We need our own vacuum wafer transfer robot for the middle chamber of our etchers: a two-axis arm that hangs through the chamber floor, takes a finished 300 mm wafer out of a station and puts a fresh one in. Four stations lie 60° apart. They have lift pins, so the arm needn't go up and down. It carries two of our blades, up to 1.3 kg each with wafer. The blade mount's middle must run straight out to at least 460 mm from the turning axis without twisting the wafer. Folded, the arm without blades must turn inside a 360 mm radius. Other chambers will have stations elsewhere, so it has to cover the full circle. A swap should take at most 9 s, and positions should repeat within 0.2 mm.

The floor has a 356 mm opening, and eight M8 threads on a 400 mm circle. The robot is lowered in from above. We have 560 mm below the floor face and 125 mm above it, and 50 kg is the limit for our hoist. The chamber's wafer sensors need 12 mm sight holes at radii of 105 and 153 mm toward each station. Blades sit on 88 mm wide seats against a 3 mm step, with four M4 on 70 x 27.5 mm. Our controller has two 48 V servo amplifiers, gives 24 and 5 V too, and plugs into three 15-way D-subs. Inside it's 1e-6 mbar with traces of etch gas, and the arm gets to 70 °C. Leakage must stay under 1e-8 mbar l/s.

We'll build 150 a year, and each should cost us under 15,000 euros. We have a normal precision machine shop, a sheet metal shop and a clean assembly room. Foundries, moulders, forgers, extruders, platers, heat treaters and the usual catalogue suppliers are all within reach.

The designer's answer:

**What the chamber asks for**

- Air below and vacuum above lift the flange. Over a 375 mm seal circle that is π/4 × 375² × 0.1 = 11 kN, or 1.4 kN on each M8 screw.
- I design for 1.5 kg a blade, 30 N in all, at full reach.
- A blocked arm must survive the drives' peak torques, which I set at 68 N m for turn and 50 N m for reach.
- The opening limits width, while there is depth to spare.

**A straight stroke from a folding arm**

1. **Two equal links, 275 mm between joints.** A single rail that turns inside a 360 mm radius can't carry its slide's middle to 460 mm, and a telescope puts sliding guides near the wafers. With 70° of swing, two links reach 2 × 275 × sin 70° = 517 mm. Folded, the 100 mm wide elbow end turns at 275 + 50 = 325 mm.

2. **Belts keep the wafer straight.** A still 88-tooth shoulder pulley drives a 44-tooth elbow pulley, so the upper link turns back twice as far as the lower. A 24-tooth pulley fixed to the lower link drives 48 teeth at the wrist, which undoes half of that. Only one drive is needed for reach.

3. **One wrist plate with a blade seat at each end.** The arm extends either way through the folded position. A second arm would swap without the half turn, but this one is 85 mm high and starts 25 mm above the floor. Two stacked would reach 195 mm, against 125 allowed.

**Turning and reaching from below the floor**

4. **Drives stacked on the axis.** Side by side, one drive would need a slow belt to its shaft. On a 70 mm radius, 68 N m pulls 971 N sideways at the shaft. Stacked, the reach drive rides on a turret above the turn drive. It turns the outer shaft, while the inner shaft holds the shoulder pulley still on the turret. A plain turn then uses one motor. The price is wiring that twists 185° each way, over 173 mm along the axis.

5. **Standard servos in air.** Direct-drive motors behind a vacuum wall would avoid the rotary seals, but they are special motors; the cost aim rules them out. The 200 W and 150 W servos run at 3000 rpm through belts of 2:1 and 1.5:1 and hollow 50:1 strain wave reducers. That gives 180°/s of turn and 240°/s of reach. The reducers have no backlash to spoil 0.2 mm, and their bores pass the wires and the inner shaft.

6. **Spring-disc couplings.** Reducers and shafts each have their own bearings, so a rigid joint would make them fight. Two 0.3 mm discs at each shaft give way to offset and heat growth, and have no play in torsion.

7. **A stop that gives way.** A fixed post stops a dog short of a full circle. Here the dog pushes a pawl ring, which swings 45° either way between two shock absorbers. Travel is ±185°. I estimate 11 J at full speed with the arm out; each absorber takes 20 J. If the drive pushed on at 68 N m through the 9.4° to the block, it would add 11 J and overload it. So the controller must end that push and brake at the limit sensor, or the absorbers must be larger.

**Keeping the air out**

8. **Two magnetic-fluid seals, one inside the other.** A bellows can't follow a full circle, and a rubbing lip wears and sheds dust. Each seal has twelve fluid rings in a gap of 0.07 mm. Both shafts are 17-4PH, which is magnetic and resists corrosion. The neck is 304, so it doesn't short the magnets.

9. **Springs preload the shaft bearings.** Air lifts the outer shaft, whose seal land is 57 mm, with π/4 × 57² × 0.1 = 255 N; its wave spring gives 700 N. Springs also keep the preload as the shafts warm. No bearing load passes through a seal.

10. **Aluminium flange, 420 x 20 mm.** Before drilling it holds about 2,630 cm³: 7 kg in 6061, 21 kg in stainless. The steel one would take the robot from 42 to 56 kg, over the hoist's limit. Its O-ring lies in a dovetail groove, so it can't fall out while the robot is lowered. Eight quartz windows close the sight holes.

11. **An eight-sided housing.** Its furthest corner lies √(165² + 62²) = 176.3 mm from the axis, inside the opening's 178 mm. The longer left side makes room for the turn motor.

**An arm that survives a crash**

12. **Belts sized for the blocked arm.** The lower belt is 20 mm wide for its 971 N, the upper one 15 mm. Both are fluororubber, for heat and etch gas, and run in zero-backlash grooves. Two eccentric idlers on each belt set its tension and square the next joint.

13. **A shear dowel in the wrist.** A blade that strikes should break a small pin. I estimate that the wrist slips at 20 to 28 N m. The fixed pulley sees half of that, 14 N m on a 19.1 mm radius, or 733 N in the upper belt.

14. **Closed links.** Each is a flat plate under a hollow shell, which keeps belt dust off the wafers. Hatches reach the idlers. A lid over the shoulder lets the whole arm be unbolted.

**Making 150 a year**

- *Plates, link shells, motor mounts:* milled 6061, anodised; only the top plate is polished 304. This needs no tools to pay off, and wrought plate has no casting pores to hold gas. Pockets get corner radii a cutter can leave.
- *Flange, hubs, drum, pulleys:* turned 6061, then drilled on the mill, where the pulleys also get their teeth.
- *Stop pawl:* milled 7075, hard anodised.
- *Coupling discs:* laser-cut from 301 spring strip.
- *Neck and shafts:* turned and ground, with run-out grooves for the wheel. The shafts are hardened before grinding.
- *Spacers, posts, clamp rings, idler rollers:* turned 304, passivated.
- *Pole rings:* turned 430; the end rings are ground.
- *Covers, brackets, flags:* laser-cut 304, bent where needed. The links' hatches and lid are laser-cut 6061.
- *Bought:* servos, reducers, belts, bearings, ring magnets, shock absorbers, wave springs, slot sensors, windows, O-rings, connectors, fasteners.

**Order of assembly**

1. Build the turn drive, pawl and stops on the deck; add uprights and base plate.
2. Add drum, inner coupling, reach drive, outer coupling and the turret's wiring.
3. Fit the connector panel with its wiring, shimmed posts and top plate. Centre the plate's bore on the turret with a dial gauge.
4. Build the neck aside: shafts and upper bearings from above; seals, spacers, lower bearings, springs and nuts from below. Leak-test it.
5. Lower the neck in, clamp both shafts to their couplings, and fit the flange.
6. Build the lower link, then the upper. Set belt tension, then fit dowel, wrist plate, spring and cap.
7. Run in and close the covers.

**Check against the brief**

| Target | Verdict |
|---|---|
| Reach 460 mm, straight, without twisting | Met: 517, and straight by the 2:1 and 1:2 pulleys |
| Folded radius 360 mm | Met: 325, without blades |
| Full circle | Met: 370° of travel |
| 560 mm below, 125 above | Met: 502 and 110 |
| 356 mm opening | Met, with only 1.7 mm a side at the worst corner |
| Floor screws, sight holes, blade seats, D-subs, voltages | Met: eight M8 on 400; 12 mm holes at 105 and 153 toward all four stations; 88 wide, 3 mm step, M4 on 70 x 27.5; three 15-way; 48, 24 and 5 V |
| 50 kg | Estimated 42; to be weighed |
| 1.3 kg a blade | Designed for 1.5; sag to be tested |
| Swap in 9 s | Planned 7.8 of motion, without the lift pins' time (two quarter turns at 0.8, a half turn at 1.4, four strokes at 1.2); to be tested |
| Repeat within 0.2 mm | To be tested |
| Vacuum, leakage, etch gas, 70 °C | To be tested |
| 150 a year | Not shown: no dedicated moulds or dies, but the shops' hours must be added up |
| 15,000 euros | Not costed; standard servos in air and parts cut from stock serve it, but quotes and machining hours are needed before release |

Weak spots that stay open:

- The wafer only rests on its blade, so acceleration must stay below about 0.3 g. That makes the turns a little slower than planned, and with the lift pins' time it may use up the margin. I need that time from you, to add up the cycle at 0.3 g.
- The belt maker must confirm the peak pulls for fluororubber.
- I estimate a worst shaft run-out of 0.062 mm in the 0.07 mm seal gap. It must be worked out with loads and heat, or the gap widened.
- From the turn limit sensor, braking takes an estimated 10.4° of the 10.6° before the absorber. Unless a firmer sum shows more room, the turn must run slower with the arm out.
- The twisting wires need a life test.
- After a crash the shear dowel must be renewed.

design.py (build123d, millimetres) builds the pieces and their assembly, and ends with product, the parts list, where each made piece names the folder of its shop programs. Its other words: bodies: what moves as one, the first standing still; joins: how the copies of a body hold; joints: a tree, each at 0 in the pose drawn; stops: copies that meet at the end of a range; couples: gears, screws, belts and cables; followers: pushed along until they touch; springs: their two ends; order: each copy with the way it comes from, and how far; show: about six seconds of the product at work; stands: false if it is held, hung or bolted down; mounted: what a wall, door or bench holds; pushed: stays until it is moved on; carries: the load of its use; yearly: how many are made in a year; spec: the ratings, loads, sizes and flows of such a product; turn: leaves its place by turning; drives: what moves each axis; tools: tool points with their payload; unit: two parts of one bought reducer or screw; harnesses: wires and cables with their ends, holds and runs, cut to length; fills: oil, gas, sand, potting or vacuum in a vessel, not drawn; tolerances: datums, sizes and fits that matter, by piece. Part 1 of 6:

FILE: design.py
"""Vacuum wafer transfer robot: a straight-line arm on a two-shaft magnetic fluid feedthrough, over its turn and reach drives."""

import math
from collections import namedtuple
from functools import cache

from build123d import *


# ---------------------------------------------------------------- standard sizes

PITCH = {2.5: 0.45, 3: 0.5, 4: 0.7, 5: 0.8, 6: 1, 8: 1.25, 10: 1.5}
CLEAR = {2.5: 2.9, 3: 3.4, 4: 4.5, 5: 5.5, 6: 6.6, 8: 9}
COUNTERBORE = {3: 6, 4: 8, 5: 9.5, 6: 11, 8: 14}
CAP_HEAD = {3: (5.5, 2.5), 4: (7, 3), 5: (8.5, 4), 6: (10, 5), 8: (13, 6)}  # ISO 4762: head, key
LOW_HEAD = {4: (7, 2.5, 2.8)}  # DIN 7984: head, key, height
SUNK_KEY = {2.5: 1.5, 3: 2, 4: 2.5, 5: 3}  # ISO 10642, ISO 7380 and ISO 4026: key
SUNK_HEAD = 2.24  # ISO 10642: head over thread
WASHER_D, WASHER_BORE, WASHER_T = 9, 4.3, 0.8  # ISO 7089 M4
FIT, SLIDE = 0.03, 0.01  # off a spigot's diameter; off a ground one that slides in its seat
SLIP = 0.1  # round a spacer, or a spigot that only guides
LEAD = 0.5  # lead-in chamfer
EDGE, BURR = 0.4, 0.2  # broken edge; on thin rings
NIP = 0.3  # gap that lets a clamp ring press on its bearing
CLINCH_D, CLINCH_H, CLINCH_HOLE, CLINCH_SHANK = 7.9, 2, 5.4, 0.9  # self-clinching nut M4
SET_SCREW_L, PULLEY_SET_SCREW_L = 10, 5
DOWEL, DOWEL_L, DOWEL_SLOT = 4, 12, 0.6  # beside a spigot or another dowel, a dowel stands in a slot
PRESS = 0.02  # off a reamed hole that grips a dowel
VENT_D = 2  # lets the pump empty the gap behind a spacer
RUN_OUT_W, RUN_OUT_DEPTH = 1.5, 0.3  # for the grinding wheel, where a bearing's seat meets its shoulder

# ---------------------------------------------------------------- housing

BODY_LEFT, BODY_RIGHT, BODY_HALF = -165, 105, 118
FACE_LEFT, FACE_RIGHT, SIDE_HALF = -96, 61, 62
BODY_H, BASE_RIM, TOP_RIM = 430, 7, 9
REBATE = 2  # round both end plates; it backs the covers' edges
BASE_T, TOP_T = BASE_RIM + REBATE, TOP_RIM + REBATE
TOP_Z = BODY_H - TOP_T
COVER_INSET, COVER_T, COVER_R, COVER_GAP = 1, 1, 1.5, 0.5
COVER_Z = BASE_RIM + COVER_GAP
COVER_H = BODY_H - TOP_RIM - COVER_GAP - COVER_Z
SIDE_SET_BACK, SIDE_COVER_W, SIDE_SCREW_Y, SEAM_SCREW_STEP = 2, 122, 53.5, 90  # on the right, a flat cover laps over both shells
SIDE_X = BODY_RIGHT - COVER_INSET - SIDE_SET_BACK
SIDE_OPENING = 90  # between the shells
UPRIGHT_X, UPRIGHT_W, UPRIGHT_T = -6.5, 125, 15
UPRIGHT_H = TOP_Z - BASE_T
UPRIGHT_OUT = BODY_HALF - COVER_INSET - COVER_T
UPRIGHT_IN = UPRIGHT_OUT - UPRIGHT_T
UPRIGHT_Y = UPRIGHT_OUT - UPRIGHT_T / 2
UPRIGHT_SCREW_X, COVER_SCREW_X, COVER_SCREW_EDGE = 45.5, 53.5, 8
WINDOW_W, WINDOW_H, WINDOW_R, WINDOW_Z = 92, 68, 7.5, 219
DOWEL_RELIEF, BOND_RELIEF = (6, 7.5), (CLEAR[5], 3)  # the second clears the tips of the connector panel's earth screws
POST_D, POST_XS, POST_Y = 12, (-127, -80), 73.5
POST_SHIM = (12, 6, 0.5)  # the dowels alone set the deck's height: each post's shim is picked to fill its gap
STRIP_W, STRIP_T, STRIP_SCREW_Y = 32, 4, 8  # joins the shells on the left
STRIP_X, STRIP_Z, STRIP_H = BODY_LEFT + COVER_INSET + COVER_T, COVER_Z + REBATE, COVER_H - 2 * REBATE

PANEL_W, PANEL_H, PANEL_T, PANEL_SCREW_X, PANEL_SCREW_Z = 122, 84, 4, 54, 25
DSUB_X, DSUB_STEP, EARTH_DROP = -1, 19.5, 28.5
DSUB_FLANGE, DSUB_SCREWS = (12.5, 39.2, 0.8), 33.3  # D-subminiature shell size A, 15-way
DSUB_MALE, DSUB_FEMALE, DSUB_SKIN, DSUB_H = (9.4, 26.3), (7.9, 24.7), 0.5, 6
DSUB_BACK, DSUB_CUTOUT, DSUB_PIN_STEP, DSUB_ROW_STEP = (10.6, 27.5, 5), (11, 28), 2.74, 2.84
Standoff = namedtuple("Standoff", "flats height stud depth")  # M3 at both ends
JACK_SCREW = Standoff(4.8, DSUB_H, 5, 4.5)

BOARD_X, BOARD_L, BOARD_W, BOARD_T, BOARD_EDGE, STANDOFF = -108, 96, 60, 1.6, 5, Standoff(5.5, 10, 6, 6)
SENSOR_NETS = ("TURN_HOME", "TURN_LIMIT", "TURN_SIDE", "REACH_HOME", "REACH_LIMIT")  # on the board's J2 to J6

# ---------------------------------------------------------------- drives

Reducer = namedtuple("Reducer", "od flange pcd m body depth out length bore shaft out_d out_pcd out_n in_d in_pcd")
TURN_REDUCER = Reducer(115, 9, 102, 4, 90, 27.5, 21, 55.5, 29, 35, 76, 57, 12, 42, 35.5)  # hollow strain wave unit, size 25
REACH_REDUCER = Reducer(95, 8, 84, 3, 74, 25.5, 19, 51.5, 21, 26, 62, 46, 8, 34, 27.5)  # hollow strain wave unit, size 20
REDUCER_RATIO, REDUCER_SCREWS, INPUT_SCREWS, OUTPUT_RECESS, OUTPUT_PILOT = 50, 12, 6, 5, 0.8
REDUCER_PLAY, INPUT_THREAD_L, OUTPUT_THREAD_L = 0.9, 4.5, 6

Motor = namedtuple("Motor", "watts square length flange pcd m spigot shaft shaft_l key encoder plug_zs hub")  # the hub is its pulley's
TURN_MOTOR = Motor(200, 60, 80, 7.5, 70, 5, (50, 3), 14, 30, 5, (56, 17), (35, 56), 24)
REACH_MOTOR = Motor(150, 40, 94, 5, 46, 4, (30, 2.5), 8, 25, 3, (36, 11), (45, 75), 20)
MOTOR_PLUG, MOTOR_ROOM, MOTOR_SLOT_R = (12, 12, 10), 4, 5.5
Mount = namedtuple("Mount", "length width t screws")
TURN_MOUNT, REACH_MOUNT, MOUNT_SLIDE = Mount(60, 86, 7, (18, 37.5)), Mount(42, 66, 5, (11, 27.5)), 4

Tooth = namedtuple("Tooth", "name flank root depth flare tip")  # half a belt's tooth; a groove's root radius, depth, flare in degrees and tip radius
HTD3 = Tooth("HTD 3M", ((0.96, 0), (0.87, 0.54), (0.69, 0.96), (0.36, 1.2)), 0.99, 1.32, 0, 0.24)
GT5 = Tooth("5GT", ((1.68, 0), (1.515, 0.77), (1.095, 1.545), (0.4, 1.945)), 1.55, 2, 12, 0.4)  # zero-backlash grooves: a tooth bears on both flanks
Belt = namedtuple("Belt", "pitch land back width tooth")
DRIVE_BELT, ARM_BELT = Belt(3, 0.38, 0.8, 9, HTD3), Belt(5, 0.57, 1.2, 15, GT5)
LOWER_BELT = ARM_BELT._replace(width=20)  # it bears the peak torque of either drive: 970 N from turn, 715 N from reach
MOTOR_TEETH, TURN_TEETH, REACH_TEETH, TURN_BELT_TEETH, REACH_BELT_TEETH = 30, 60, 45, 130, 85
MOTOR_PULLEY_HUB_L, MOTOR_PULLEY_FLANGE, MOTOR_PULLEY_FACE = 7.5, (32, 1.2), 10.3
BELT_DROP, INPUT_PULLEY_H = 34.5, 11  # a drive belt's middle, under its reducer's seat

DECK_Z, DECK_T, DECK_INSET, DECK_SCREW_X, DECK_DOWEL_X = 130, 15, 7, 52, 39  # the deck's top carries the turn reducer
DECK_DOWEL_L, DECK_DOWEL_IN = 20, 8
DECK_SLOT_Y, DECK_SLOT, WIRE_HOLE = -85, (62, 22), 16
POST_H = TOP_Z - DECK_Z - POST_SHIM[2]
TURRET_Z, TURRET_D, TURRET_WIRE_R, TURRET_WIRE_ANGLES = 326, 196, 82, (205, 295)  # the turret plate's top carries the reach reducer
DRUM_Z = DECK_Z + TURN_REDUCER.out
DRUM_H = TURRET_Z - DECK_T - DRUM_Z
DRUM_D, DRUM_FOOT_D, DRUM_FOOT_T, DRUM_RIM_D, DRUM_RIM_T, DRUM_PCD, DRUM_FLAT = 84, 100, 22, 120, 10, 108, 46
DRUM_WINDOW, DRUM_WINDOW_Z, BELT_WINDOW, BELT_WINDOW_Z = (44, 68, 7.5), 95, (52, 14, 5.5), TURRET_Z - BELT_DROP - DRUM_Z  # wide, high, corner
LINER_D, LINER_BORE, LINER_L, LINER_COLLAR, LINER_COLLAR_T = 27, 23, 88, 34, 2
LINER_SEAT, INPUT_RELIEF = DRUM_FOOT_T - 2 * LINER_COLLAR_T, 2  # over the drum's foot
ANCHOR_FOOT_Z, ANCHOR_FOOT_T, ANCHOR_SCREW_SINK = DRUM_Z + DRUM_FOOT_T, 13, 10
HUB_Z = TURRET_Z + REACH_REDUCER.out
HUB_D, HUB_H, HUB_BORE, HUB_FLOOR = 96, 24, 54, 7

# Each shaft is driven through two spring discs with a ring between them: stiff in torsion and free of play, they take up offset, tilt and growth with heat.
Coupling = namedtuple("Coupling", "pcd z")  # z: the face on which it stands
INNER_COUPLING, OUTER_COUPLING = Coupling(TURN_REDUCER.out_pcd, ANCHOR_FOOT_Z + ANCHOR_FOOT_T), Coupling(68, HUB_Z + HUB_H)
DISC_T, DISC_LINK_W, DISC_FILLET, DISC_WASHER = 0.3, 11, 3, (10, 5.3, 1)  # ISO 7089 M5, on both sides of a disc
DISC_PACK = DISC_T + 2 * DISC_WASHER[2]
COUPLING_RING_T, COUPLING_RING_W, HEAD_ROOM, HEAD_POCKET, COUPLING_THREAD_L = 10, 14, 11, 6, 9
COUPLING_H = COUPLING_RING_T + 2 * DISC_PACK
TO_DRIVE, TO_RING_BELOW, TO_RING_ABOVE, TO_SHAFT = 90, 30, 60, 0  # angle of the first of the three screws that hold a disc to each neighbour

ANCHOR_Z = INNER_COUPLING.z + COUPLING_H
ANCHOR_D, ANCHOR_H, ANCHOR_FLANGE, ANCHOR_FLANGE_T, ANCHOR_WIRE_BORE = 45, 54, INNER_COUPLING.pcd + COUPLING_RING_W, 8, 18
ANCHOR_STEP, ANCHOR_BORE_TOP, ANCHOR_CLIP_Z = 9, 15, 21
SADDLE_Z, SADDLE_W, SADDLE_T, SADDLE_H, SADDLE_SEAT_L = 242, 42, 20, 36, 20
SADDLE_SCREW_X, SADDLE_SCREW_Z, STRAP_Z, STRAP_T, STRAP_H = 15, 248.5, 268.5, 10, 18
SHAFT_HUB_Z, SHAFT_HUB_TURN = OUTER_COUPLING.z + COUPLING_H, 30
SHAFT_HUB_D, SHAFT_HUB_H, SHAFT_HUB_BORE = OUTER_COUPLING.pcd + COUPLING_RING_W, 22, 48
HUB_CUT_Z, HUB_SCREW_Y, HUB_SCREW_Z, HUB_SET_ANGLE = 9.5, 31, 16, 225
SLIT, CLAMP_SEAT, CLAMP_RECESS, FLAT_DEPTH = 1.5, 7, 10, 0.4

TURN_RANGE, REACH_RANGE, REACH_LIMIT, REACH_STOP = 185, 70, 71.5, 78
DOG_D, DOG_L, DOG_HOLE, DOG_REACH, DOG_RISE = 10, 40, 41, 72, 31  # heights are over the deck or the turret plate
STOP_D, STOP_FOOT, STOP_PIN, STOP_HEAD, STOP_H, STOP_THREAD_L, REACH_STOP_R = 30, 25, 12.5, 14.5, 41, 16, 66
BUFFER_BORE, BUFFER_H, BUFFER_RISE = 12, 16, 23  # a buffer takes the coasting reach axis's 3.3 J in about 5 of stroke, and its post's head lies 7.75 back
FLAG_RISE, FLAG_T, FLAG_R, TURN_FLAG_PCD, REACH_FLAG_PCD, FLAG_SCREW_STEP, FLAG_THREAD_L = 43, 1.5, 71, 93, 90, 55, 8
BEAM_R, TURN_HOME_ANGLE, PAWL_ANGLE, REACH_DOG_ANGLE = 66.5, 215, 45, 180
TURN_LIMIT, TURN_SIDE, TURN_FLAG_HALF = 187, -170, 94.5  # the turns at which the limit and the side sensor switch
TURN_FLAG_ANGLE = TURN_HOME_ANGLE - TURN_FLAG_HALF

# The turn axis goes more than once round, so its dog stops on a pawl that gives way: a ring round the reducer, which swings onto a shock absorber either way.
PAWL_D, PAWL_BORE, PAWL_T, PAWL_RECESS, PAWL_FILLET, PAWL_SWING = 118, TURN_REDUCER.body + 0.3, 11.5, (111, 5), 6, 45
PAWL_RISE, LUG_R, LUG_D, LUG_H, LUG_HEEL = TURN_REDUCER.flange, 72, 36, 16, DRUM_FOOT_D / 2 + 2  # it lies on the reducer's flange
NOSE_SPAN, NOSE_HALF, NOSE_H = (54, 70), 18, 25  # the dog lies along either flank, between these radii
VANE_RISE, VANE_HALF = 17.25, TURN_LIMIT - 180 + NOSE_HALF
TURN_SIDE_ANGLE = TURN_HOME_ANGLE - VANE_HALF + TURN_SIDE + 180 - NOSE_HALF
ABSORBER_M, ABSORBER_PITCH, ABSORBER_L, ABSORBER_THREAD, ABSORBER_NUT = 14, 1.5, 69, (3, 63.4), (21, 7)
ABSORBER_STROKE, ABSORBER_SPARE, ABSORBER_OUT, ABSORBER_ROD, ABSORBER_BUTTON = 12.5, 1, 20.5, (4.8, 25), (10, 5)  # 20 J; the loaded arm brings 11 J, out and at full speed
ABSORBER_R, ABSORBER_ANGLE, ABSORBER_RISE = 70, 54, 13  # each lies on a tangent, so far round from the lug
BLOCK_W, BLOCK_L, BLOCK_H, BLOCK_INSIDE, BLOCK_SCREWS = 32, 40, 25, 10, [(15, -12), (15, 12)]
BLOCK_FACE = LUG_R * math.sin(math.radians(PAWL_SWING - ABSORBER_ANGLE)) + LUG_D / 2  # the fixed stop, along the tangent
HOOK_PIN_D, HOOK_PIN_NECK, HOOK_PIN_END, HOOK_PIN_L, HOOK_PIN_HOLE = 3, 1.5, 2, 16, 10.5  # DIN 1469 C
HOOK_ARM, HOOK_SPAN, HOOK_RISE = 62, 46, 4.5  # from the axis to the pawl's pin, and on to the deck's
SPRING_D, SPRING_WIRE, SPRING_COILS, SPRING_FREE = 6, 0.7, 40, 38
SPRING_L = HOOK_SPAN + HOOK_PIN_NECK + SPRING_WIRE
SENSOR_T, SENSOR_FORK, SENSOR_GAP, SENSOR_TIP, SENSOR_SLOT, SENSOR_L = 7, 13.4, 5, 2.5, 9, 22.2
SENSOR_EARS, SENSOR_SCREWS, SENSOR_SCREW_X, SENSOR_PLUG_X = (6.4, 25.4), 19, 11.7, 17
Bracket = namedtuple("Bracket", "t width height foot screw")  # its sheet is as thick as its threads are wide
SENSOR_BRACKET, CABLE_BRACKET = Bracket(3, 18, 58, 22, (4.5, 16.5)), Bracket(4, 34, 48, 29, (10, 23))
BRACKET_X, CABLE_CLIP_RISE = 16.5, 40
CLIP_D, LEAD_CLIP_D, CLIP_W, CLIP_T, CLIP_SCREW, CLIP_END = 5, 3, 10, 1.2, 10.5, 15.5  # nylon P-clips
CLIP_AXIS, CLIP_GRIP = CLIP_D / 2 + CLIP_T, 2 * CLIP_T + 0.2
POWER_X, SIGNAL_X, UPRIGHT_CLIP_ZS = -26, 12, (160, 70)  # motor wires and signals go down the front upright apart
POWER_CLIP, SIGNAL_CLIP, TURRET_CLIP, TURRET_LEAD_CLIP = (-66, -94), (-48, -64), (14, -76), (72, 226)
EARTH_SCREW, EARTH_SPOT, EARTH_RING_T, LOCK_WASHER = (78, -70), (14, 0.5), 0.8, (8, 4.3, 0.5)  # the spot face is kept bare of anodising

# ---------------------------------------------------------------- neck and flange

NECK_D, FOOT_D, FOOT_T, FOOT_PCD, FOOT_ANGLE = 96, 126, 5, 111, -18
FLANGE_Z, FLANGE_D, FLANGE_T, FLANGE_PCD, FLANGE_SEAT = 502, 420, 20, 400, 9
FLANGE_SCREWS = 8
PORT_D, PORT_RADII, PORT_ANGLES = 12, (105, 153), range(-90, 91, 60)  # sight ports toward four stations; the wafer sensors that look through them are the chamber's
LIFTING_M, LIFTING_THREADS, LIFTING_ANGLE = 10, 3, 90  # for eye bolts
PANE_D, PANE_T, PANE_RING, PANE_FLOAT = 25, 3, (16, 2), 0.15  # a window rests on its O-ring only
CLAMP_L, CLAMP_W, CLAMP_T, CLAMP_SCREW_Y = 80, 44, 3, 17
CHAMBER_RING, NECK_RING = (370, 5), (106, 3)  # O-rings, bore and cord
RING_GROOVE_DEPTH, RING_GROOVE_W = 0.75, 1.35  # in cords
DOVETAIL_MOUTH, DOVETAIL_LEAN = 4.7, 24  # keeps the chamber's O-ring in as the robot is lowered
NECK_RIM_D, NECK_RIM_T, NECK_PCD, NECK_SPIGOT_D = 150, 10, 134, 94
NECK_BOTTOM, NECK_TOP = 418, 512
FOOT_DOWEL_RISE = 3  # a dowel under the foot ring takes the drives' torque, and clocks an exchanged neck

# the inside of the feedthrough
Bearing = namedtuple("Bearing", "bore od width shoulder lip")  # shoulder and lip bear on the inner and the outer ring
NECK_BEARING, B71911, B6904 = Bearing(60, 78, 10, 66, 72.5), Bearing(55, 80, 13, 63, 75), Bearing(20, 37, 9, 25, 34)
B6805, B6804, B6803 = Bearing(25, 37, 7, 28.5, 33.5), Bearing(20, 32, 7, 23.5, 28.5), Bearing(17, 26, 5, 19.6, 23.5)
NECK_BEARING_Z, LOWER_NECK_BEARING_Z, SHAFT_BEARING_Z, LOWER_SHAFT_BEARING_Z = 501, 426, 517, 408  # all four outer rings bear on shoulders of their housings
Seal = namedtuple("Seal", "land od lip mouth top ring")  # the air holds it up against a lip of its housing; no bearing load passes through it
OUTER_SEAL, INNER_SEAL = Seal(57, 74, 71.5, 76, 487, 70), Seal(22, 34, 32, 35.6, 460, 30)
SEAL_LEAD_ANGLE, SEAL_GROOVE_DEPTH = 15, 1.6  # its O-rings are stretched onto their grooves, and enter by a polished cone whose mouth clears them
POLE_END_T, POLE_MID_T, MAGNET_T, MAGNETS, POLE_GAP, POLE_GROOVE, SEAL_CORD = 6, 3, 3, 4, 0.07, (1.5, 1), 2
SHUNT_GAP = 1.5  # keeps magnets and middle poles off the magnetic shafts; the inner seal's end poles are alike in polarity, and may touch the outer shaft
OUTER_POLE_D, INNER_POLE_D = OUTER_SEAL.od - LEAD, INNER_SEAL.od - 2 * SHUNT_GAP
OUTER_MAGNET, INNER_MAGNET = [(d, seal.land + 2 * SHUNT_GAP, MAGNET_T) for d, seal in ((OUTER_POLE_D, OUTER_SEAL), (INNER_POLE_D, INNER_SEAL))]
GLUE_LINE, SEAL_SPACER_WALL = 0.03, 1.5  # glass beads in the epoxy set the glue lines
NECK_SPACER_H, SHORT_SPACER_H = 14.3, 9.3  # 0.46 of end play, of which magnets take 0.2 at most, poles and spacer 0.15, the housing 0.05 and the glue 0.04
SEAL_H = 2 * POLE_END_T + (MAGNETS - 1) * POLE_MID_T + MAGNETS * (MAGNET_T + 2 * GLUE_LINE)
OUTER_SEAL_Z, INNER_SEAL_Z = OUTER_SEAL.top - SEAL_H, INNER_SEAL.top - SEAL_H
NECK_SPACER_Z, SHORT_SPACER_Z = LOWER_NECK_BEARING_Z + B71911.width, LOWER_SHAFT_BEARING_Z + B6904.width
Wave = namedtuple("Wave", "od bore sheet turns waves height free newtons")  # a nested wave spring preloads each pair; the lower inner ring slides on its seat
OUTER_WAVE, INNER_WAVE = Wave(B71911.shoulder, 55.5, 0.8, 3, 4, 4, 5.7, 700), Wave(B6904.shoulder, 20.2, 0.3, 3, 3, 2, 3.4, 120)
OUTER_JOURNAL, INNER_JOURNAL = B71911.bore - 0.015, B6904.bore - 0.01  # their largest sizes: clear in the tightest class P4 bore, also at 80 C
LockNut = namedtuple("LockNut", "d pitch od face width slot deep")
OUTER_NUT, INNER_NUT = LockNut(50, 1.5, 70, 64, 14, 6, 2.5), LockNut(20, 1, 32, 27, 10, 4, 2)
INNER_COLLAR_H = 20
OUTER_NUT_Z, INNER_NUT_Z = LOWER_NECK_BEARING_Z - OUTER_WAVE.height, LOWER_SHAFT_BEARING_Z - INNER_WAVE.height - INNER_COLLAR_H
OUTER_SHAFT_Z, OUTER_HEAD_D, OUTER_HEAD_T, OUTER_HEAD_PCD, LINK_BORE, PILOT_H = 388, 90, 13, 78, 56, 3
INNER_SHAFT_Z, TAIL_D, INNER_BODY_D, INNER_HEAD_D, INNER_HEAD_T, INNER_HEAD_PCD, SHOULDER_BORE = 259, 18, 24, 50, 6, 40, 20
OUTER_THREAD = [z - OUTER_SHAFT_Z for z in (OUTER_NUT_Z - OUTER_NUT.width - OUTER_NUT.pitch, OUTER_NUT_Z - 2 * OUTER_NUT.pitch)]  # this nut goes up to a shoulder
INNER_THREAD = [z - INNER_SHAFT_Z for z in (INNER_NUT_Z - INNER_NUT.width - INNER_NUT.pitch, INNER_NUT_Z + INNER_NUT.pitch)]  # this one is locked 1.4 turns after it meets its spring
SEAT_OVER = 2  # a seat or a land runs so far past what it carries
OUTER_FLAT_L, INNER_FLAT_L = 16, 20  # like the threads, from a shaft's lower end
INNER_FLAT_Y = 5

# ---------------------------------------------------------------- arm

LINK_L, SHOULDER_D, LINK_W = 275, 174, 100
LOWER_Z, LOWER_PLATE_T, LOWER_SHELL_H = 527, 10, 34
UPPER_Z, UPPER_PLATE_T, UPPER_SHELL_H = 573, 8, 22
LOWER_SEAM, UPPER_SEAM = LOWER_Z + LOWER_PLATE_T, UPPER_Z + UPPER_PLATE_T
LOWER_TOP, UPPER_TOP = LOWER_SEAM + LOWER_SHELL_H, UPPER_SEAM + UPPER_SHELL_H
SHELL_WALL, LOWER_ROOF, UPPER_ROOF, RUNNING_GAP = 10, 8, 4, 1
LINK_SCREW_SINK, LOWER_SCREW_SINK, UPPER_SCREW_SINK = 5, 6, 8
UPPER_RIM_SCREW, UPPER_LEDGE_SCREW = (107.5, 45.5), (35.5, 44.5)  # from the link's middle, beside and under the hatch
HATCH_L, HATCH_W, HATCH_R, HATCH_T, HATCH_GAP, HATCH_LEDGE = 174.4, 94.8, 6, 2.5, 0.3, 5
HATCH_SCREW_STEP, HATCH_SCREW_Y = 71.5, 44  # the hatch's elbow end mirrors its wrist end
LID_D, LID_OPENING, ACCESS_D = 94, 52, 10  # over the shoulder, under the folded upper link
WRIST_Z, WRIST_W, WRIST_L, WRIST_T, WRIST_CORNER = 605, 88, 186, 7, 2
SEAT_L, SEAT_T, SEAT_HOLE_X, SEAT_HOLE_YS = 37, 4, 35, (60.5, 88)  # a blade seat at each end
CAP_D, CAP_RIM_T, CAP_GAP, CAP_SCREW_SQ, CAP_SCREW_SINK = 62, 2, 0.3, 25, 2.9
CAP_SPIGOT, WRIST_DOWEL, WRIST_DOWEL_CORE, WRIST_DOWEL_L, WRIST_DOWEL_IN, WRIST_DOWEL_R, WRIST_VENT = 46, 3, 2.8, 7.8, 5, 26.5, 2.5
WRIST_WAVE, SHEAR_NECK = Wave(60, 48, 0.7, 2, 4, 2, 3.7, 750), (1.6, 0.8)  # a blade that strikes shears the dowel and slips, at 20 to 28 N m
WRIST_LEDGE_T = WRIST_T - CAP_RIM_T - WRIST_WAVE.height

# the inside of the arm
SHOULDER_TEETH, ELBOW_TEETH, FIXED_TEETH, WRIST_TEETH, LOWER_BELT_TEETH, UPPER_BELT_TEETH = 88, 44, 24, 48, 180, 148
LOWER_FACE, UPPER_FACE, LOWER_FACE_Z, UPPER_FACE_Z, PULLEY_RIM_T = 21, 16, 540, 582.5, 1.5  # the pulleys' toothed faces
SHOULDER_PULLEY_Z, SHOULDER_RECESS_D, SHOULDER_WEB = 538, 120, 6
ELBOW_BEARING_ZS, ELBOW_FOOT_D, ELBOW_FOOT_T, ELBOW_FOOT_PCD, ELBOW_PILOT = (541, 569), 70, 4, 56, 40
ELBOW_TOP = ELBOW_BEARING_ZS[1] + B6805.width
ELBOW_SPACER_H = ELBOW_BEARING_ZS[1] - ELBOW_BEARING_ZS[0] - B6805.width
ELBOW_PULLEY_Z, BOSS_D, ELBOW_HUB_D, ELBOW_HUB_PCD, ELBOW_SPIGOT, ELBOW_RING_PCD, RING_T = 539, 48, 72, 64, 53, 45, 3
ELBOW_DOWEL_HOLE, ELBOW_VENT_DROP = 9, 7.5
ELBOW_SCREW_SINK, FIXED_RIM_D, STUB_D, STUB_THREAD, STUB_NUT, KEY = 4.3, 43, 12, 10, (16, 8.4), (4, 8, 2.5)
KEY_Z, KEYWAY_TOP = ELBOW_TOP + 5, STUB_D / 2 + KEY[0] - KEY[2] + NIP
STUB_NUT_Z, NUT_RECESS_D, STUB_WASHER = 589, 25, (21, 10.7, 2)  # the nut is sunk in the fixed pulley, with room for its socket; it takes 10 N m
NUT_SEAT_Z = STUB_NUT_Z - STUB_WASHER[2]
STUB_PITCH, STUB_RELIEF_ZS = 1, [STUB_NUT_Z - drop for drop in (3, 1)]
WRIST_BEARING_Z, WRIST_FOOT_D, WRIST_FOOT_T, WRIST_FOOT_PCD, WRIST_OPENING = 580, 78, 3.5, 67, 56
WRIST_BEARING_TOP = WRIST_BEARING_Z + 2 * B6804.width
WRIST_RIM_D, WRIST_HUB_D, WRIST_BORE, WRIST_RING_PCD, WRIST_WASHER_T = 80, 60, 26, 40, 4
WRIST_RIM_T, MAZE_GAP = 2, 0.5  # the pulley's rim runs in a recess of the roof: the stepped gap keeps the belt's dust in
LOWER_IDLER_XS, UPPER_IDLER_XS, IDLER_D, IDLER_THROW = (-170, -170), (-195, -150), 30, 3  # one idler on each span
LOWER_IDLER_SCREW, UPPER_IDLER_SCREW = (5, 0), (4, 5.5)  # thread, and how deep its head is sunk
IDLER_FOOT, IDLER_RELIEF = (28, 2), (18, 0.5)  # the foot turns in a recess of the plate, and bears on its rim only
IDLER_PIN_D, IDLER_PIN_HOLES = 3, ((-3, -4), (-3, 4))  # for an upright two-pin key; they also vent the foot
IDLER_RIM_D, IDLER_RIM_T, IDLER_WEB, IDLER_TRACK_PLAY, IDLER_END_PLAY = 34, 1, 2, 1, 0.2
CIRCLIP_T, CIRCLIP_GROOVE, CIRCLIP_EDGE, CIRCLIP_BACK, CIRCLIP_LUG, CIRCLIP_GAP, CIRCLIP_HOLE = 1, (16.2, 1.1), 1.2, 2.3, (3.4, 3.8), 3.3, 1.7  # DIN 471, 17 x 1
IDLER_SEAT, CIRCLIP_Z = -IDLER_WEB / 2 - B6803.width, IDLER_WEB / 2 + B6803.width + IDLER_END_PLAY  # from the belt's middle
IDLER_TOP = CIRCLIP_Z + CIRCLIP_GROOVE[1] + CIRCLIP_EDGE

UP, DOWN = (Align.CENTER, Align.CENTER, Align.MIN), (Align.CENTER, Align.CENTER, Align.MAX)
FLIP = Rot(180, 0, 0)


# ---------------------------------------------------------------- patterns

def polar(r, angle, x=0):
    return x + r * math.cos(math.radians(angle)), r * math.sin(math.radians(angle))


def circle_of(pcd, count, start=0, x=0):
    return [polar(pcd / 2, start + 360 * k / count, x) for k in range(count)]


def trio(coupling, start):
    return circle_of(coupling.pcd, 3, start)


def corners_of(half_x, half_y, x=0):
    return [(x + i * half_x, j * half_y) for i in (-1, 1) for j in (-1, 1)]


def above(points, z):
    """Places on a face that looks up."""
    return [Pos(x, y, z) for x, y in points]


def below(points, z):
    """Places on a face that looks down."""
    return [Pos(x, y, z) * FLIP for x, y in points]


def facing(angle, *points):
    """Places on an upright face that looks along that angle about z; their y is up."""
    return [Pos(*point) * Rot(0, 0, angle + 90) * Rot(90, 0, 0) for point in points]


def radial(angle, r, z):
    return facing(angle, (*polar(r, angle), z))[0]


def reducer_input_z(unit):
    return unit.out + 1 - unit.length


def pitch_r(belt, teeth):
    return teeth * belt.pitch / (2 * math.pi)


def belt_course(wheels):
    """The pitch line, anticlockwise round wheels (x, y, radius; negative on the belt's back): at each the normal where it lands, its wrap, and the span that follows."""
    normals, spans = [], []
    for (x, y, r), (x2, y2, r2) in zip(wheels, wheels[1:] + wheels[:1]):
        distance = math.hypot(x2 - x, y2 - y)
        normals.append(math.atan2(y2 - y, x2 - x) - math.acos((r - r2) / distance))
        spans.append(math.sqrt(distance ** 2 - (r - r2) ** 2))
    wraps = [(math.copysign(1, r) * (normals[k] - normals[k - 1])) % math.tau * abs(r) for k, (_, _, r) in enumerate(wheels)]
    return [(wheel, normals[k - 1], wraps[k], spans[k]) for k, wheel in enumerate(wheels)]


def belt_point(course, s, out):
    """The point s along a belt's pitch line, and so far outside it."""
    for (x, y, r), normal, wrap, span in course:
        if s <= wrap + span + 1e-6:
            angle, run = normal + min(s, wrap) / r, max(s - wrap, 0)
            return x + (r + out) * math.cos(angle) - run * math.sin(angle), y + (r + out) * math.sin(angle) + run * math.cos(angle)
        s -= wrap + span


def tightened(wheels_at, slack, taut, length):
    """The course at the setting between slack and taut that takes up a belt of this length."""
    for _ in range(50):
        middle = (slack + taut) / 2
        course = belt_course(wheels_at(middle))
        slack, taut = (middle, taut) if sum(wrap + span for _, _, wrap, span in course) < length else (slack, middle)
    return course


def groove_angle(belt, course, k):
    """The angle at which a belt's tooth lies on its wheel k."""
    (_, _, r), normal, _, _ = course[k]
    landed = sum(wrap + span for _, _, wrap, span in course[:k])
    return math.degrees(normal + (belt.pitch / 2 - landed) % belt.pitch / r)


def drive_course(teeth, belt_teeth, side):
    wheels_at = lambda x: [(0, 0, pitch_r(DRIVE_BELT, teeth)), (side * x, 0, pitch_r(DRIVE_BELT, MOTOR_TEETH))]
    return tightened(wheels_at, REACH_MOTOR.square, -BODY_LEFT, belt_teeth * DRIVE_BELT.pitch)


def arm_course(teeth, elbow_teeth, belt_teeth, idler_xs):
    back = -IDLER_D / 2 - ARM_BELT.back
    wheels_at = lambda y: [(0, 0, pitch_r(ARM_BELT, teeth)), (idler_xs[0], y, back), (-LINK_L, 0, pitch_r(ARM_BELT, elbow_teeth)), (idler_xs[1], -y, back)]
    return tightened(wheels_at, LINK_W / 2 - SHELL_WALL, 0, belt_teeth * ARM_BELT.pitch)


TURN_COURSE, REACH_COURSE = drive_course(TURN_TEETH, TURN_BELT_TEETH, -1), drive_course(REACH_TEETH, REACH_BELT_TEETH, 1)
LOWER_COURSE = arm_course(SHOULDER_TEETH, ELBOW_TEETH, LOWER_BELT_TEETH, LOWER_IDLER_XS)
UPPER_COURSE = arm_course(WRIST_TEETH, FIXED_TEETH, UPPER_BELT_TEETH, UPPER_IDLER_XS)
TURN_MOTOR_X, REACH_MOTOR_X = TURN_COURSE[1][0][0], REACH_COURSE[1][0][0]
# an idler's screw lies on the side on which the belt's push tends to tighten it
LOWER_IDLERS, UPPER_IDLERS = [[Pos(x, y) * Rot(0, 0, 180 * (y < 0)) for (x, y, _), *_ in course[1::2]] for course in (LOWER_COURSE, UPPER_COURSE)]
LOWER_BELT_Z, UPPER_BELT_Z = LOWER_FACE_Z + LOWER_FACE / 2, UPPER_FACE_Z + UPPER_FACE / 2

UPRIGHT_HOLES = corners_of(UPRIGHT_SCREW_X, UPRIGHT_Y, UPRIGHT_X)
POST_HOLES = [(x, side * POST_Y) for x in POST_XS for side in (-1, 1)]
COVER_HOLES = [(side * COVER_SCREW_X, z) for side in (-1, 1) for z in (BASE_T + COVER_SCREW_EDGE, TOP_Z - COVER_SCREW_EDGE)]
SEAM_SCREW_ZS = [COVER_Z + COVER_H / 2 + k * SEAM_SCREW_STEP for k in range(-2, 3)]
STRIP_HOLES = [(side * STRIP_SCREW_Y, z - STRIP_Z) for z in SEAM_SCREW_ZS for side in (-1, 1)]
PANEL_HOLES = corners_of(PANEL_SCREW_X, PANEL_SCREW_Z)
DSUB_XS = [DSUB_X + k * DSUB_STEP for k in (-1, 0, 1)]
JACK_HOLES = [(x - UPRIGHT_X, side * DSUB_SCREWS / 2) for x in DSUB_XS for side in (-1, 1)]
EARTH_HOLE = (DSUB_XS[-1] - UPRIGHT_X, -EARTH_DROP)  # for the outside earth lead
BOND_HOLES = [(side * PANEL_SCREW_X, 0) for side in (-1, 1)]  # for the inside earth leads, behind the upright
DSUB_PINS = [(-DSUB_ROW_STEP / 2, (k - 3.5) * DSUB_PIN_STEP) for k in range(8)] + [(DSUB_ROW_STEP / 2, (k - 3) * DSUB_PIN_STEP) for k in range(7)]
DSUB_SOCKETS = [(x, -y) for x, y in DSUB_PINS]  # a socket connector's contacts count from the other end
BOARD_HOLES = corners_of(BOARD_L / 2 - BOARD_EDGE, BOARD_W / 2 - BOARD_EDGE)
DRUM_HOLES = circle_of(DRUM_PCD, 4, 45)
ANCHOR_HOLES = [hole for k, hole in enumerate(circle_of(TURN_REDUCER.out_pcd, TURN_REDUCER.out_n, TO_DRIVE)) if k % 4]  # the coupling's screws take the other three places
SADDLE_FRONT = CLIP_AXIS - SADDLE_T
SENSOR_HOLE, MOTOR_HOLE = (polar(TURRET_WIRE_R, angle) for angle in TURRET_WIRE_ANGLES)
FOOT_HOLES, FOOT_DOWEL = circle_of(FOOT_PCD, 4, FOOT_ANGLE), [polar(FOOT_PCD / 2, 90)]
NECK_HOLES = circle_of(NECK_PCD, 8)
PORTS = [polar(r, angle) for angle in PORT_ANGLES for r in PORT_RADII]
CLAMP_R, CLAMP_STEP = sum(PORT_RADII) / 2, PORT_RADII[1] - PORT_RADII[0]
CLAMP_PLACES = [Rot(0, 0, angle) * Pos(CLAMP_R, 0) for angle in PORT_ANGLES]
CLAMP_HOLES = corners_of(CLAMP_STEP / 2, CLAMP_SCREW_Y)
LINK_HOLES, LINK_DOWEL = circle_of(OUTER_HEAD_PCD, 8), [polar(OUTER_HEAD_PCD / 2, 22.5)]
LID_HOLES = circle_of(OUTER_HEAD_PCD, 4, 22.5)
SHOULDER_HOLES, SHOULDER_DOWEL = circle_of(INNER_HEAD_PCD, 6), [polar(INNER_HEAD_PCD / 2, 30)]
ELBOW_HOLES, ELBOW_DOWEL = circle_of(ELBOW_HUB_PCD, 6), [polar(ELBOW_HUB_PCD / 2, 90)]
ELBOW_FOOT_HOLES, WRIST_FOOT_HOLES = circle_of(ELBOW_FOOT_PCD, 6), circle_of(WRIST_FOOT_PCD, 6)
ELBOW_RING_HOLES, WRIST_RING_HOLES = circle_of(ELBOW_RING_PCD, 4, 45), circle_of(WRIST_RING_PCD, 4)
CAP_HOLES = corners_of(CAP_SCREW_SQ / 2, CAP_SCREW_SQ / 2)
HATCH_HOLES = [(k * HATCH_SCREW_STEP, side * HATCH_SCREW_Y) for k in (-1, 0, 1) for side in (-1, 1)]
FLANK_ANGLE = 90 + math.degrees(math.asin((SHOULDER_D - LINK_W) / 2 / LINK_L))  # the normal of the lower link's flank
LOWER_SHELL_HOLES = [((SHOULDER_D - SHELL_WALL) / 2, 0), (-LINK_L - (LINK_W - SHELL_WALL) / 2, 0)] + [
    polar((SHOULDER_D + (LINK_W - SHOULDER_D) * k / 3 - SHELL_WALL) / 2, side * FLANK_ANGLE, -LINK_L * k / 3) for k in range(4) for side in (-1, 1)]
UPPER_SHELL_HOLES = corners_of(*UPPER_RIM_SCREW, -LINK_L / 2) + corners_of(*UPPER_LEDGE_SCREW, -LINK_L / 2) + [
    polar(UPPER_RIM_SCREW[1], side * angle, x) for angle, x in ((45, 0), (135, -LINK_L)) for side in (-1, 1)]

ELBOW = Pos(-LINK_L, 0)
PAWL_AT = Rot(0, 0, PAWL_ANGLE)
PAWL_PIN_AT, DECK_PIN_AT = PAWL_AT * Pos(HOOK_ARM, 0), PAWL_AT * Pos(HOOK_ARM + HOOK_SPAN, 0)
TURN_STOPS = [PAWL_AT * Rot(0, 0, side * ABSORBER_ANGLE) * Pos(ABSORBER_R, side * (BLOCK_FACE + BLOCK_L / 2)) for side in (-1, 1)]
TURN_STOP_HOLES = [at * Pos(*hole) for at in TURN_STOPS for hole in BLOCK_SCREWS]
REACH_STOP_ANGLE = REACH_STOP + math.degrees(math.asin((STOP_D + DOG_D) / 2 / REACH_STOP_R))
REACH_STOPS = [Pos(*polar(REACH_STOP_R, REACH_DOG_ANGLE + side * REACH_STOP_ANGLE)) for side in (-1, 1)]
TURN_BEAMS = [Rot(0, 0, angle) * Pos(BEAM_R, 0) for angle in (TURN_HOME_ANGLE, TURN_SIDE_ANGLE)]  # home over limit; side
REACH_BEAMS = [Rot(0, 0, REACH_DOG_ANGLE + turn) * Pos(BEAM_R, 0) for turn in (REACH_LIMIT, 0)]  # home, limit
BRACKET_AT = Pos(BRACKET_X, -SENSOR_T / 2)  # from its sensor's beam
BRACKET_THREADS = [(SENSOR_SCREW_X - BRACKET_X, rise + FLAG_T / 2 + side * SENSOR_SCREWS / 2) for rise in (VANE_RISE, FLAG_RISE) for side in (-1, 1)]
CABLE_BRACKET_AT = Pos(0, CLIP_AXIS) * Rot(0, 0, 180)
DECK_CLIPS = [Pos(*point) * Rot(0, 0, turn) for point, turn in ((POWER_CLIP, 90), (SIGNAL_CLIP, -90))]
TURRET_CLIPS = [Pos(*TURRET_CLIP, -DECK_T) * Rot(0, 0, -90) * FLIP, Rot(0, 0, TURRET_LEAD_CLIP[1]) * Pos(TURRET_LEAD_CLIP[0], 0, -DECK_T) * FLIP]


def motor_holes(motor):
    return circle_of(motor.pcd, 4, 45)


def foot_holes(bracket):
    return [(side * bracket.screw[0], -bracket.screw[1]) for side in (-1, 1)]


def seam_row(x, y, zero=0):
    """Places up a seam of the covers, looking out; their heights count from that z."""
    return facing(180 * (x < 0), *[(x, y, z - zero) for z in SEAM_SCREW_ZS])


def saddle_pair(y, z):
    return facing(-90, (-SADDLE_SCREW_X, y, z), (SADDLE_SCREW_X, y, z))


def flag_holes(pcd, angle=0):
    return [polar(pcd / 2, angle + k * FLAG_SCREW_STEP) for k in (-1, 0, 1)]


# ---------------------------------------------------------------- features

def section(*corners):
    """The half section of a turned piece, from corners (diameter, z) or (diameter, z, chamfer)."""
    with BuildSketch(Plane.XZ) as half:
        with BuildLine():
            Polyline(*[(d / 2, z) for d, z, *_ in corners], close=True)
        make_face()
        for d, z, *broken in corners:
            if broken:
                chamfer(half.vertices().sort_by_distance((d / 2, z, 0))[0], broken[0])
    return half.sketch


def drill(d, depth):
    Cylinder(d / 2, depth, align=DOWN, mode=Mode.SUBTRACT)


def seat_bore(d, depth):
    """A bore that locates something, with its lead-in."""
    Cone(d / 2, d / 2 + EDGE, EDGE, align=DOWN, mode=Mode.SUBTRACT)
    drill(d, depth)


def tap(m, depth):
    """A blind thread, and its core hole two pitches deeper."""
    drill(m, depth)
    drill(m - PITCH[m], depth + 2 * PITCH[m])


def counterbore(m, sink, depth):
    drill(COUNTERBORE[m], sink)
    drill(CLEAR[m], depth)


def countersink(m, depth):
    Cone(m / 2, SUNK_HEAD * m / 2, (SUNK_HEAD - 1) * m / 2, align=DOWN, mode=Mode.SUBTRACT)
    drill(CLEAR[m], depth)


def dowel_slot(d, point):
    with BuildSketch() as slot, Locations(point):
        SlotCenterToCenter(DOWEL_SLOT, d + PRESS, rotation=math.degrees(math.atan2(point[1], point[0])))
    return slot.sketch


def clamp_screw_hole(reach, outward):
    """For an M5 screw across a slit, from the face under its head; the head's recess is open to that side of x."""
    Cylinder(CLAMP_RECESS / 2, reach, align=UP, mode=Mode.SUBTRACT)
    with Locations((outward * CLAMP_RECESS / 2, 0)):
        Box(CLAMP_RECESS, CLAMP_RECESS, reach, align=UP, mode=Mode.SUBTRACT)
    drill(CLEAR[5], CLAMP_SEAT)
    drill(5, CLAMP_SEAT + reach)


def housing_outline(inset=0):
    front = [(BODY_LEFT, -SIDE_HALF), (FACE_LEFT, -BODY_HALF), (FACE_RIGHT, -BODY_HALF), (BODY_RIGHT, -SIDE_HALF)]
    with BuildSketch() as outline:
        Polygon(*front, *[(x, -y) for x, y in front[::-1]], align=None)
        if inset:
            offset(amount=-inset, kind=Kind.INTERSECTION)
    return outline.sketch


def cover_outline(depth=0, corner=0):
    """So far under the shells' outer face."""
    with BuildSketch() as outline:
        add(housing_outline(COVER_INSET + depth))
        split(bisect_by=Plane.YZ.offset(SIDE_X - depth), keep=Keep.BOTTOM)
        if corner:
            fillet(outline.vertices(), corner)
    return outline.sketch


def rebate_outline():
    return cover_outline(COVER_T + COVER_GAP, COVER_R)


def link_outline(d, elbow_d):
    angle = 90 + math.degrees(math.asin((d - elbow_d) / 2 / LINK_L))
    with BuildSketch() as outline:
        with BuildLine():
            near = CenterArc((0, 0), d / 2, -angle, 2 * angle)
            far = CenterArc((-LINK_L, 0), elbow_d / 2, angle, 360 - 2 * angle)
            Line(near @ 1, far @ 0)
            Line(far @ 1, near @ 0)
        make_face()
    return outline.sketch


def sector(r, half_angle):
    with BuildSketch() as outline:
        with BuildLine():
            rim = CenterArc((0, 0), r, -half_angle, 2 * half_angle)
            Polyline(rim @ 1, (0, 0), rim @ 0)
        make_face()
    return outline.sketch


def tip_d(belt, teeth):
    return 2 * (pitch_r(belt, teeth) - belt.land)


def toothed(belt, teeth, start):
    """The outline of a pulley, with a gap at that angle."""
    form, tips = belt.tooth, tip_d(belt, teeth) / 2
    with BuildSketch() as gap:
        with BuildLine():
            root = CenterArc((0, 0), form.root, 90 + form.flare, 180 - 2 * form.flare)
            flanks = PolarLine(root @ 0, form.depth, form.flare), PolarLine(root @ 1, form.depth, -form.flare)
            Line(flanks[0] @ 1, flanks[1] @ 1)
        make_face()
    with BuildSketch() as outline:
        Circle(tips)
        with PolarLocations(tips - form.depth + form.root, teeth):
            add(gap.sketch, mode=Mode.SUBTRACT)
        fillet([corner for corner in outline.vertices() if math.hypot(corner.X, corner.Y) > tips - FIT], form.tip)
    return outline.sketch.rotate(Axis.Z, start)


def grooves(belt, teeth, start, z):
    """What is cut away round a pulley's teeth."""
    with BuildSketch(Plane.XY.offset(z)) as gaps:
        Circle(pitch_r(belt, teeth))
        add(toothed(belt, teeth, start), mode=Mode.SUBTRACT)
    return gaps.sketch


def ring_groove(ring, z, x=0, y=0):
    """The plan of a face groove; vacuum draws the O-ring onto its inner wall."""
    bore, cord = ring
    with BuildSketch(Plane.XY.offset(z)) as groove:
        with Locations((x, y)):
            Circle(bore / 2 + RING_GROOVE_W * cord)
            Circle(bore / 2, mode=Mode.SUBTRACT)
    return groove.sketch


def dovetail(ring):
    """The corners of an undercut O-ring groove whose mouth lies on z = 0."""
    middle, depth = sum(ring), RING_GROOVE_DEPTH * ring[1]
    widest = DOVETAIL_MOUTH + 2 * (depth - 2 * BURR) * math.tan(math.radians(DOVETAIL_LEAN))
    flank = [(DOVETAIL_MOUTH + 2 * BURR, 0), (DOVETAIL_MOUTH, BURR), (widest, depth - BURR), (widest - 2 * BURR, depth)]
    return [(middle + side * width, z) for side in (1, -1) for width, z in flank[::side]]


def run_out(d, shoulder, inside=False, over=False):
    """The corners of the groove in which a ground diameter ends under its shoulder, or over it: up a shaft, or down a bore."""
    way, side = -1 if inside else 1, 1 if over else -1
    floor, end = d - 2 * way * RUN_OUT_DEPTH, shoulder + side * RUN_OUT_W
    return [(d, end), (floor, end), (floor, shoulder)][::-way * side]


def sleeve(d, bore, height):
    with BuildPart() as part:
        Cylinder(d / 2, height, align=UP)
        Hole(bore / 2)
    return part.part


def spacer(d, bore, height, vented=False):
    with BuildPart() as part:
        revolve(section((bore, 0, BURR), (d, 0, BURR), (d, height, BURR), (bore, height, BURR)))
        if vented:
            with Locations(radial(90, d / 2, height / 2)):
                drill(VENT_D, d / 2)
    return part.part

# ---------------------------------------------------------------- frame and covers

def make_base_plate():
    with BuildPart() as plate:
        extrude(housing_outline(), BASE_RIM)
        chamfer(plate.edges().filter_by(Plane.XY), EDGE)
        extrude(rebate_outline(), BASE_T)
        chamfer(plate.edges().group_by(Axis.Z)[-1], EDGE)
        with Locations(below(UPRIGHT_HOLES, 0)):
            counterbore(5, CLEAR[5], BASE_T)  # the screws float: the deck sets the uprights' spacing
        with Locations((BOARD_X, 0)), Locations(above(BOARD_HOLES, BASE_T)):
            drill(3, BASE_T)
        with Locations(CABLE_BRACKET_AT), Locations(above(foot_holes(CABLE_BRACKET), BASE_T)):
            drill(3, BASE_T)
    return plate.part


def make_top_plate():
    with BuildPart() as plate:
        extrude(Pos(0, 0, REBATE) * housing_outline(), TOP_RIM)
        chamfer(plate.edges().group_by(Axis.Z)[0], EDGE)
        extrude(rebate_outline(), REBATE)
        Hole(NECK_SPIGOT_D / 2)
        under, *_, top = plate.edges().group_by(Axis.Z)
        chamfer(under + top, EDGE)
        with Locations(above(UPRIGHT_HOLES + POST_HOLES, TOP_T)):
            drill(CLEAR[5], TOP_T)
        with Locations(above(FOOT_HOLES, TOP_T)):
            drill(4, TOP_T)
        with Locations(above(FOOT_DOWEL, TOP_T)):
            drill(DOWEL - PRESS, TOP_T)
    return plate.part


def make_rear_upright():
    """Stands on z = 0 with its outer face toward -y."""
    out, deck = -UPRIGHT_T / 2, DECK_Z - DECK_T / 2 - BASE_T
    ends = [(side * UPRIGHT_SCREW_X, 0) for side in (-1, 1)]
    with BuildPart() as upright:
        Box(UPRIGHT_W, UPRIGHT_T, UPRIGHT_H, align=UP)
        with Locations(above(ends, UPRIGHT_H) + below(ends, 0)):
            tap(5, 15)
        with Locations(facing(-90, *[(x, out, z - BASE_T) for x, z in COVER_HOLES])):
            drill(4, UPRIGHT_T)
        with Locations(facing(-90, (-DECK_SCREW_X, out, deck), (DECK_SCREW_X, out, deck))):
            counterbore(5, CLEAR[5], UPRIGHT_T)
        with Locations(facing(-90, (-DECK_DOWEL_X, out, deck))):
            drill(DOWEL + PRESS, UPRIGHT_T)
        extrude(facing(-90, (0, out, deck))[0] * dowel_slot(DOWEL, (DECK_DOWEL_X, 0)), -UPRIGHT_T, mode=Mode.SUBTRACT)
        with Locations(facing(-90, (-DECK_DOWEL_X, out, deck), (DECK_DOWEL_X, out, deck))):  # only the inner half guides the dowel
            drill(*DOWEL_RELIEF)
    return upright.part


def make_front_upright():
    inside = UPRIGHT_T / 2
    with BuildPart() as upright:
        add(make_rear_upright())
        with BuildSketch(Plane.XZ), Locations((0, WINDOW_Z - BASE_T)):
            RectangleRounded(WINDOW_W, WINDOW_H, WINDOW_R)
        extrude(amount=UPRIGHT_T, both=True, mode=Mode.SUBTRACT)
        with Locations(facing(90, *[(x, inside, WINDOW_Z + z - BASE_T) for x, z in PANEL_HOLES])):
            drill(4, UPRIGHT_T)
        with Locations(facing(90, *[(x - UPRIGHT_X - CLIP_SCREW, inside, z - BASE_T) for x in (POWER_X, SIGNAL_X) for z in UPRIGHT_CLIP_ZS])):
            drill(4, UPRIGHT_T)
        with Locations(facing(90, *[(x, inside, WINDOW_Z + z - BASE_T) for x, z in BOND_HOLES])):
            drill(*BOND_RELIEF)
    return upright.part


def cover_shell(side):
    """The half of the cladding on that side of y = 0."""
    with BuildPart() as cover:
        with BuildSketch():
            add(cover_outline(0, COVER_R + COVER_T))
            add(cover_outline(COVER_T, COVER_R), mode=Mode.SUBTRACT)
            with Locations((SIDE_X, 0)):
                Rectangle(SIDE_OPENING, SIDE_OPENING, mode=Mode.SUBTRACT)
            with Locations((0, side * (BODY_HALF + COVER_GAP) / 2)):
                Rectangle(-2 * BODY_LEFT, BODY_HALF, mode=Mode.INTERSECT)
        extrude(amount=COVER_H)
        with Locations(facing(side * 90, *[(UPRIGHT_X + x, side * (UPRIGHT_OUT + COVER_T), z - COVER_Z) for x, z in COVER_HOLES])):
            drill(CLEAR[4], COVER_T)
        with Locations(seam_row(STRIP_X - COVER_T, side * STRIP_SCREW_Y, COVER_Z)):
            drill(CLEAR[4] + COVER_GAP, COVER_T)
        with Locations(seam_row(SIDE_X, side * SIDE_SCREW_Y, COVER_Z)):
            drill(CLINCH_HOLE, COVER_T)
    return cover.part


def make_rear_cover():
    return cover_shell(1)


def make_front_cover():
    with BuildPart() as cover:
        add(cover_shell(-1))
        with BuildSketch(Plane.XZ), Locations((UPRIGHT_X, WINDOW_Z - COVER_Z)):
            RectangleRounded(WINDOW_W, WINDOW_H, WINDOW_R)
        extrude(amount=BODY_HALF, mode=Mode.SUBTRACT)
    return cover.part


def make_side_cover():
    """Lies on z = 0. It comes off alone, for the reach belt and the shafts' clamps."""
    with BuildPart() as cover:
        with BuildSketch():
            RectangleRounded(SIDE_COVER_W, COVER_H, COVER_R, align=(Align.CENTER, Align.MIN))
            with Locations([(side * SIDE_SCREW_Y, z - COVER_Z) for z in SEAM_SCREW_ZS for side in (-1, 1)]):
                Circle((CLEAR[4] + COVER_GAP) / 2, mode=Mode.SUBTRACT)
        extrude(amount=COVER_T)
    return cover.part


def make_seam_strip():
    with BuildPart() as strip:
        Box(STRIP_W, STRIP_H, STRIP_T, align=(Align.CENTER, Align.MIN, Align.MAX))
        with Locations(STRIP_HOLES):
            drill(4, STRIP_T)
    return strip.part


def make_deck_post():
    with BuildPart() as post:
        revolve(section((0, 0), (POST_D, 0, EDGE), (POST_D, POST_H, EDGE), (0, POST_H)))
        with Locations(Pos(0, 0, POST_H), FLIP):
            tap(5, 12.5)
    return post.part
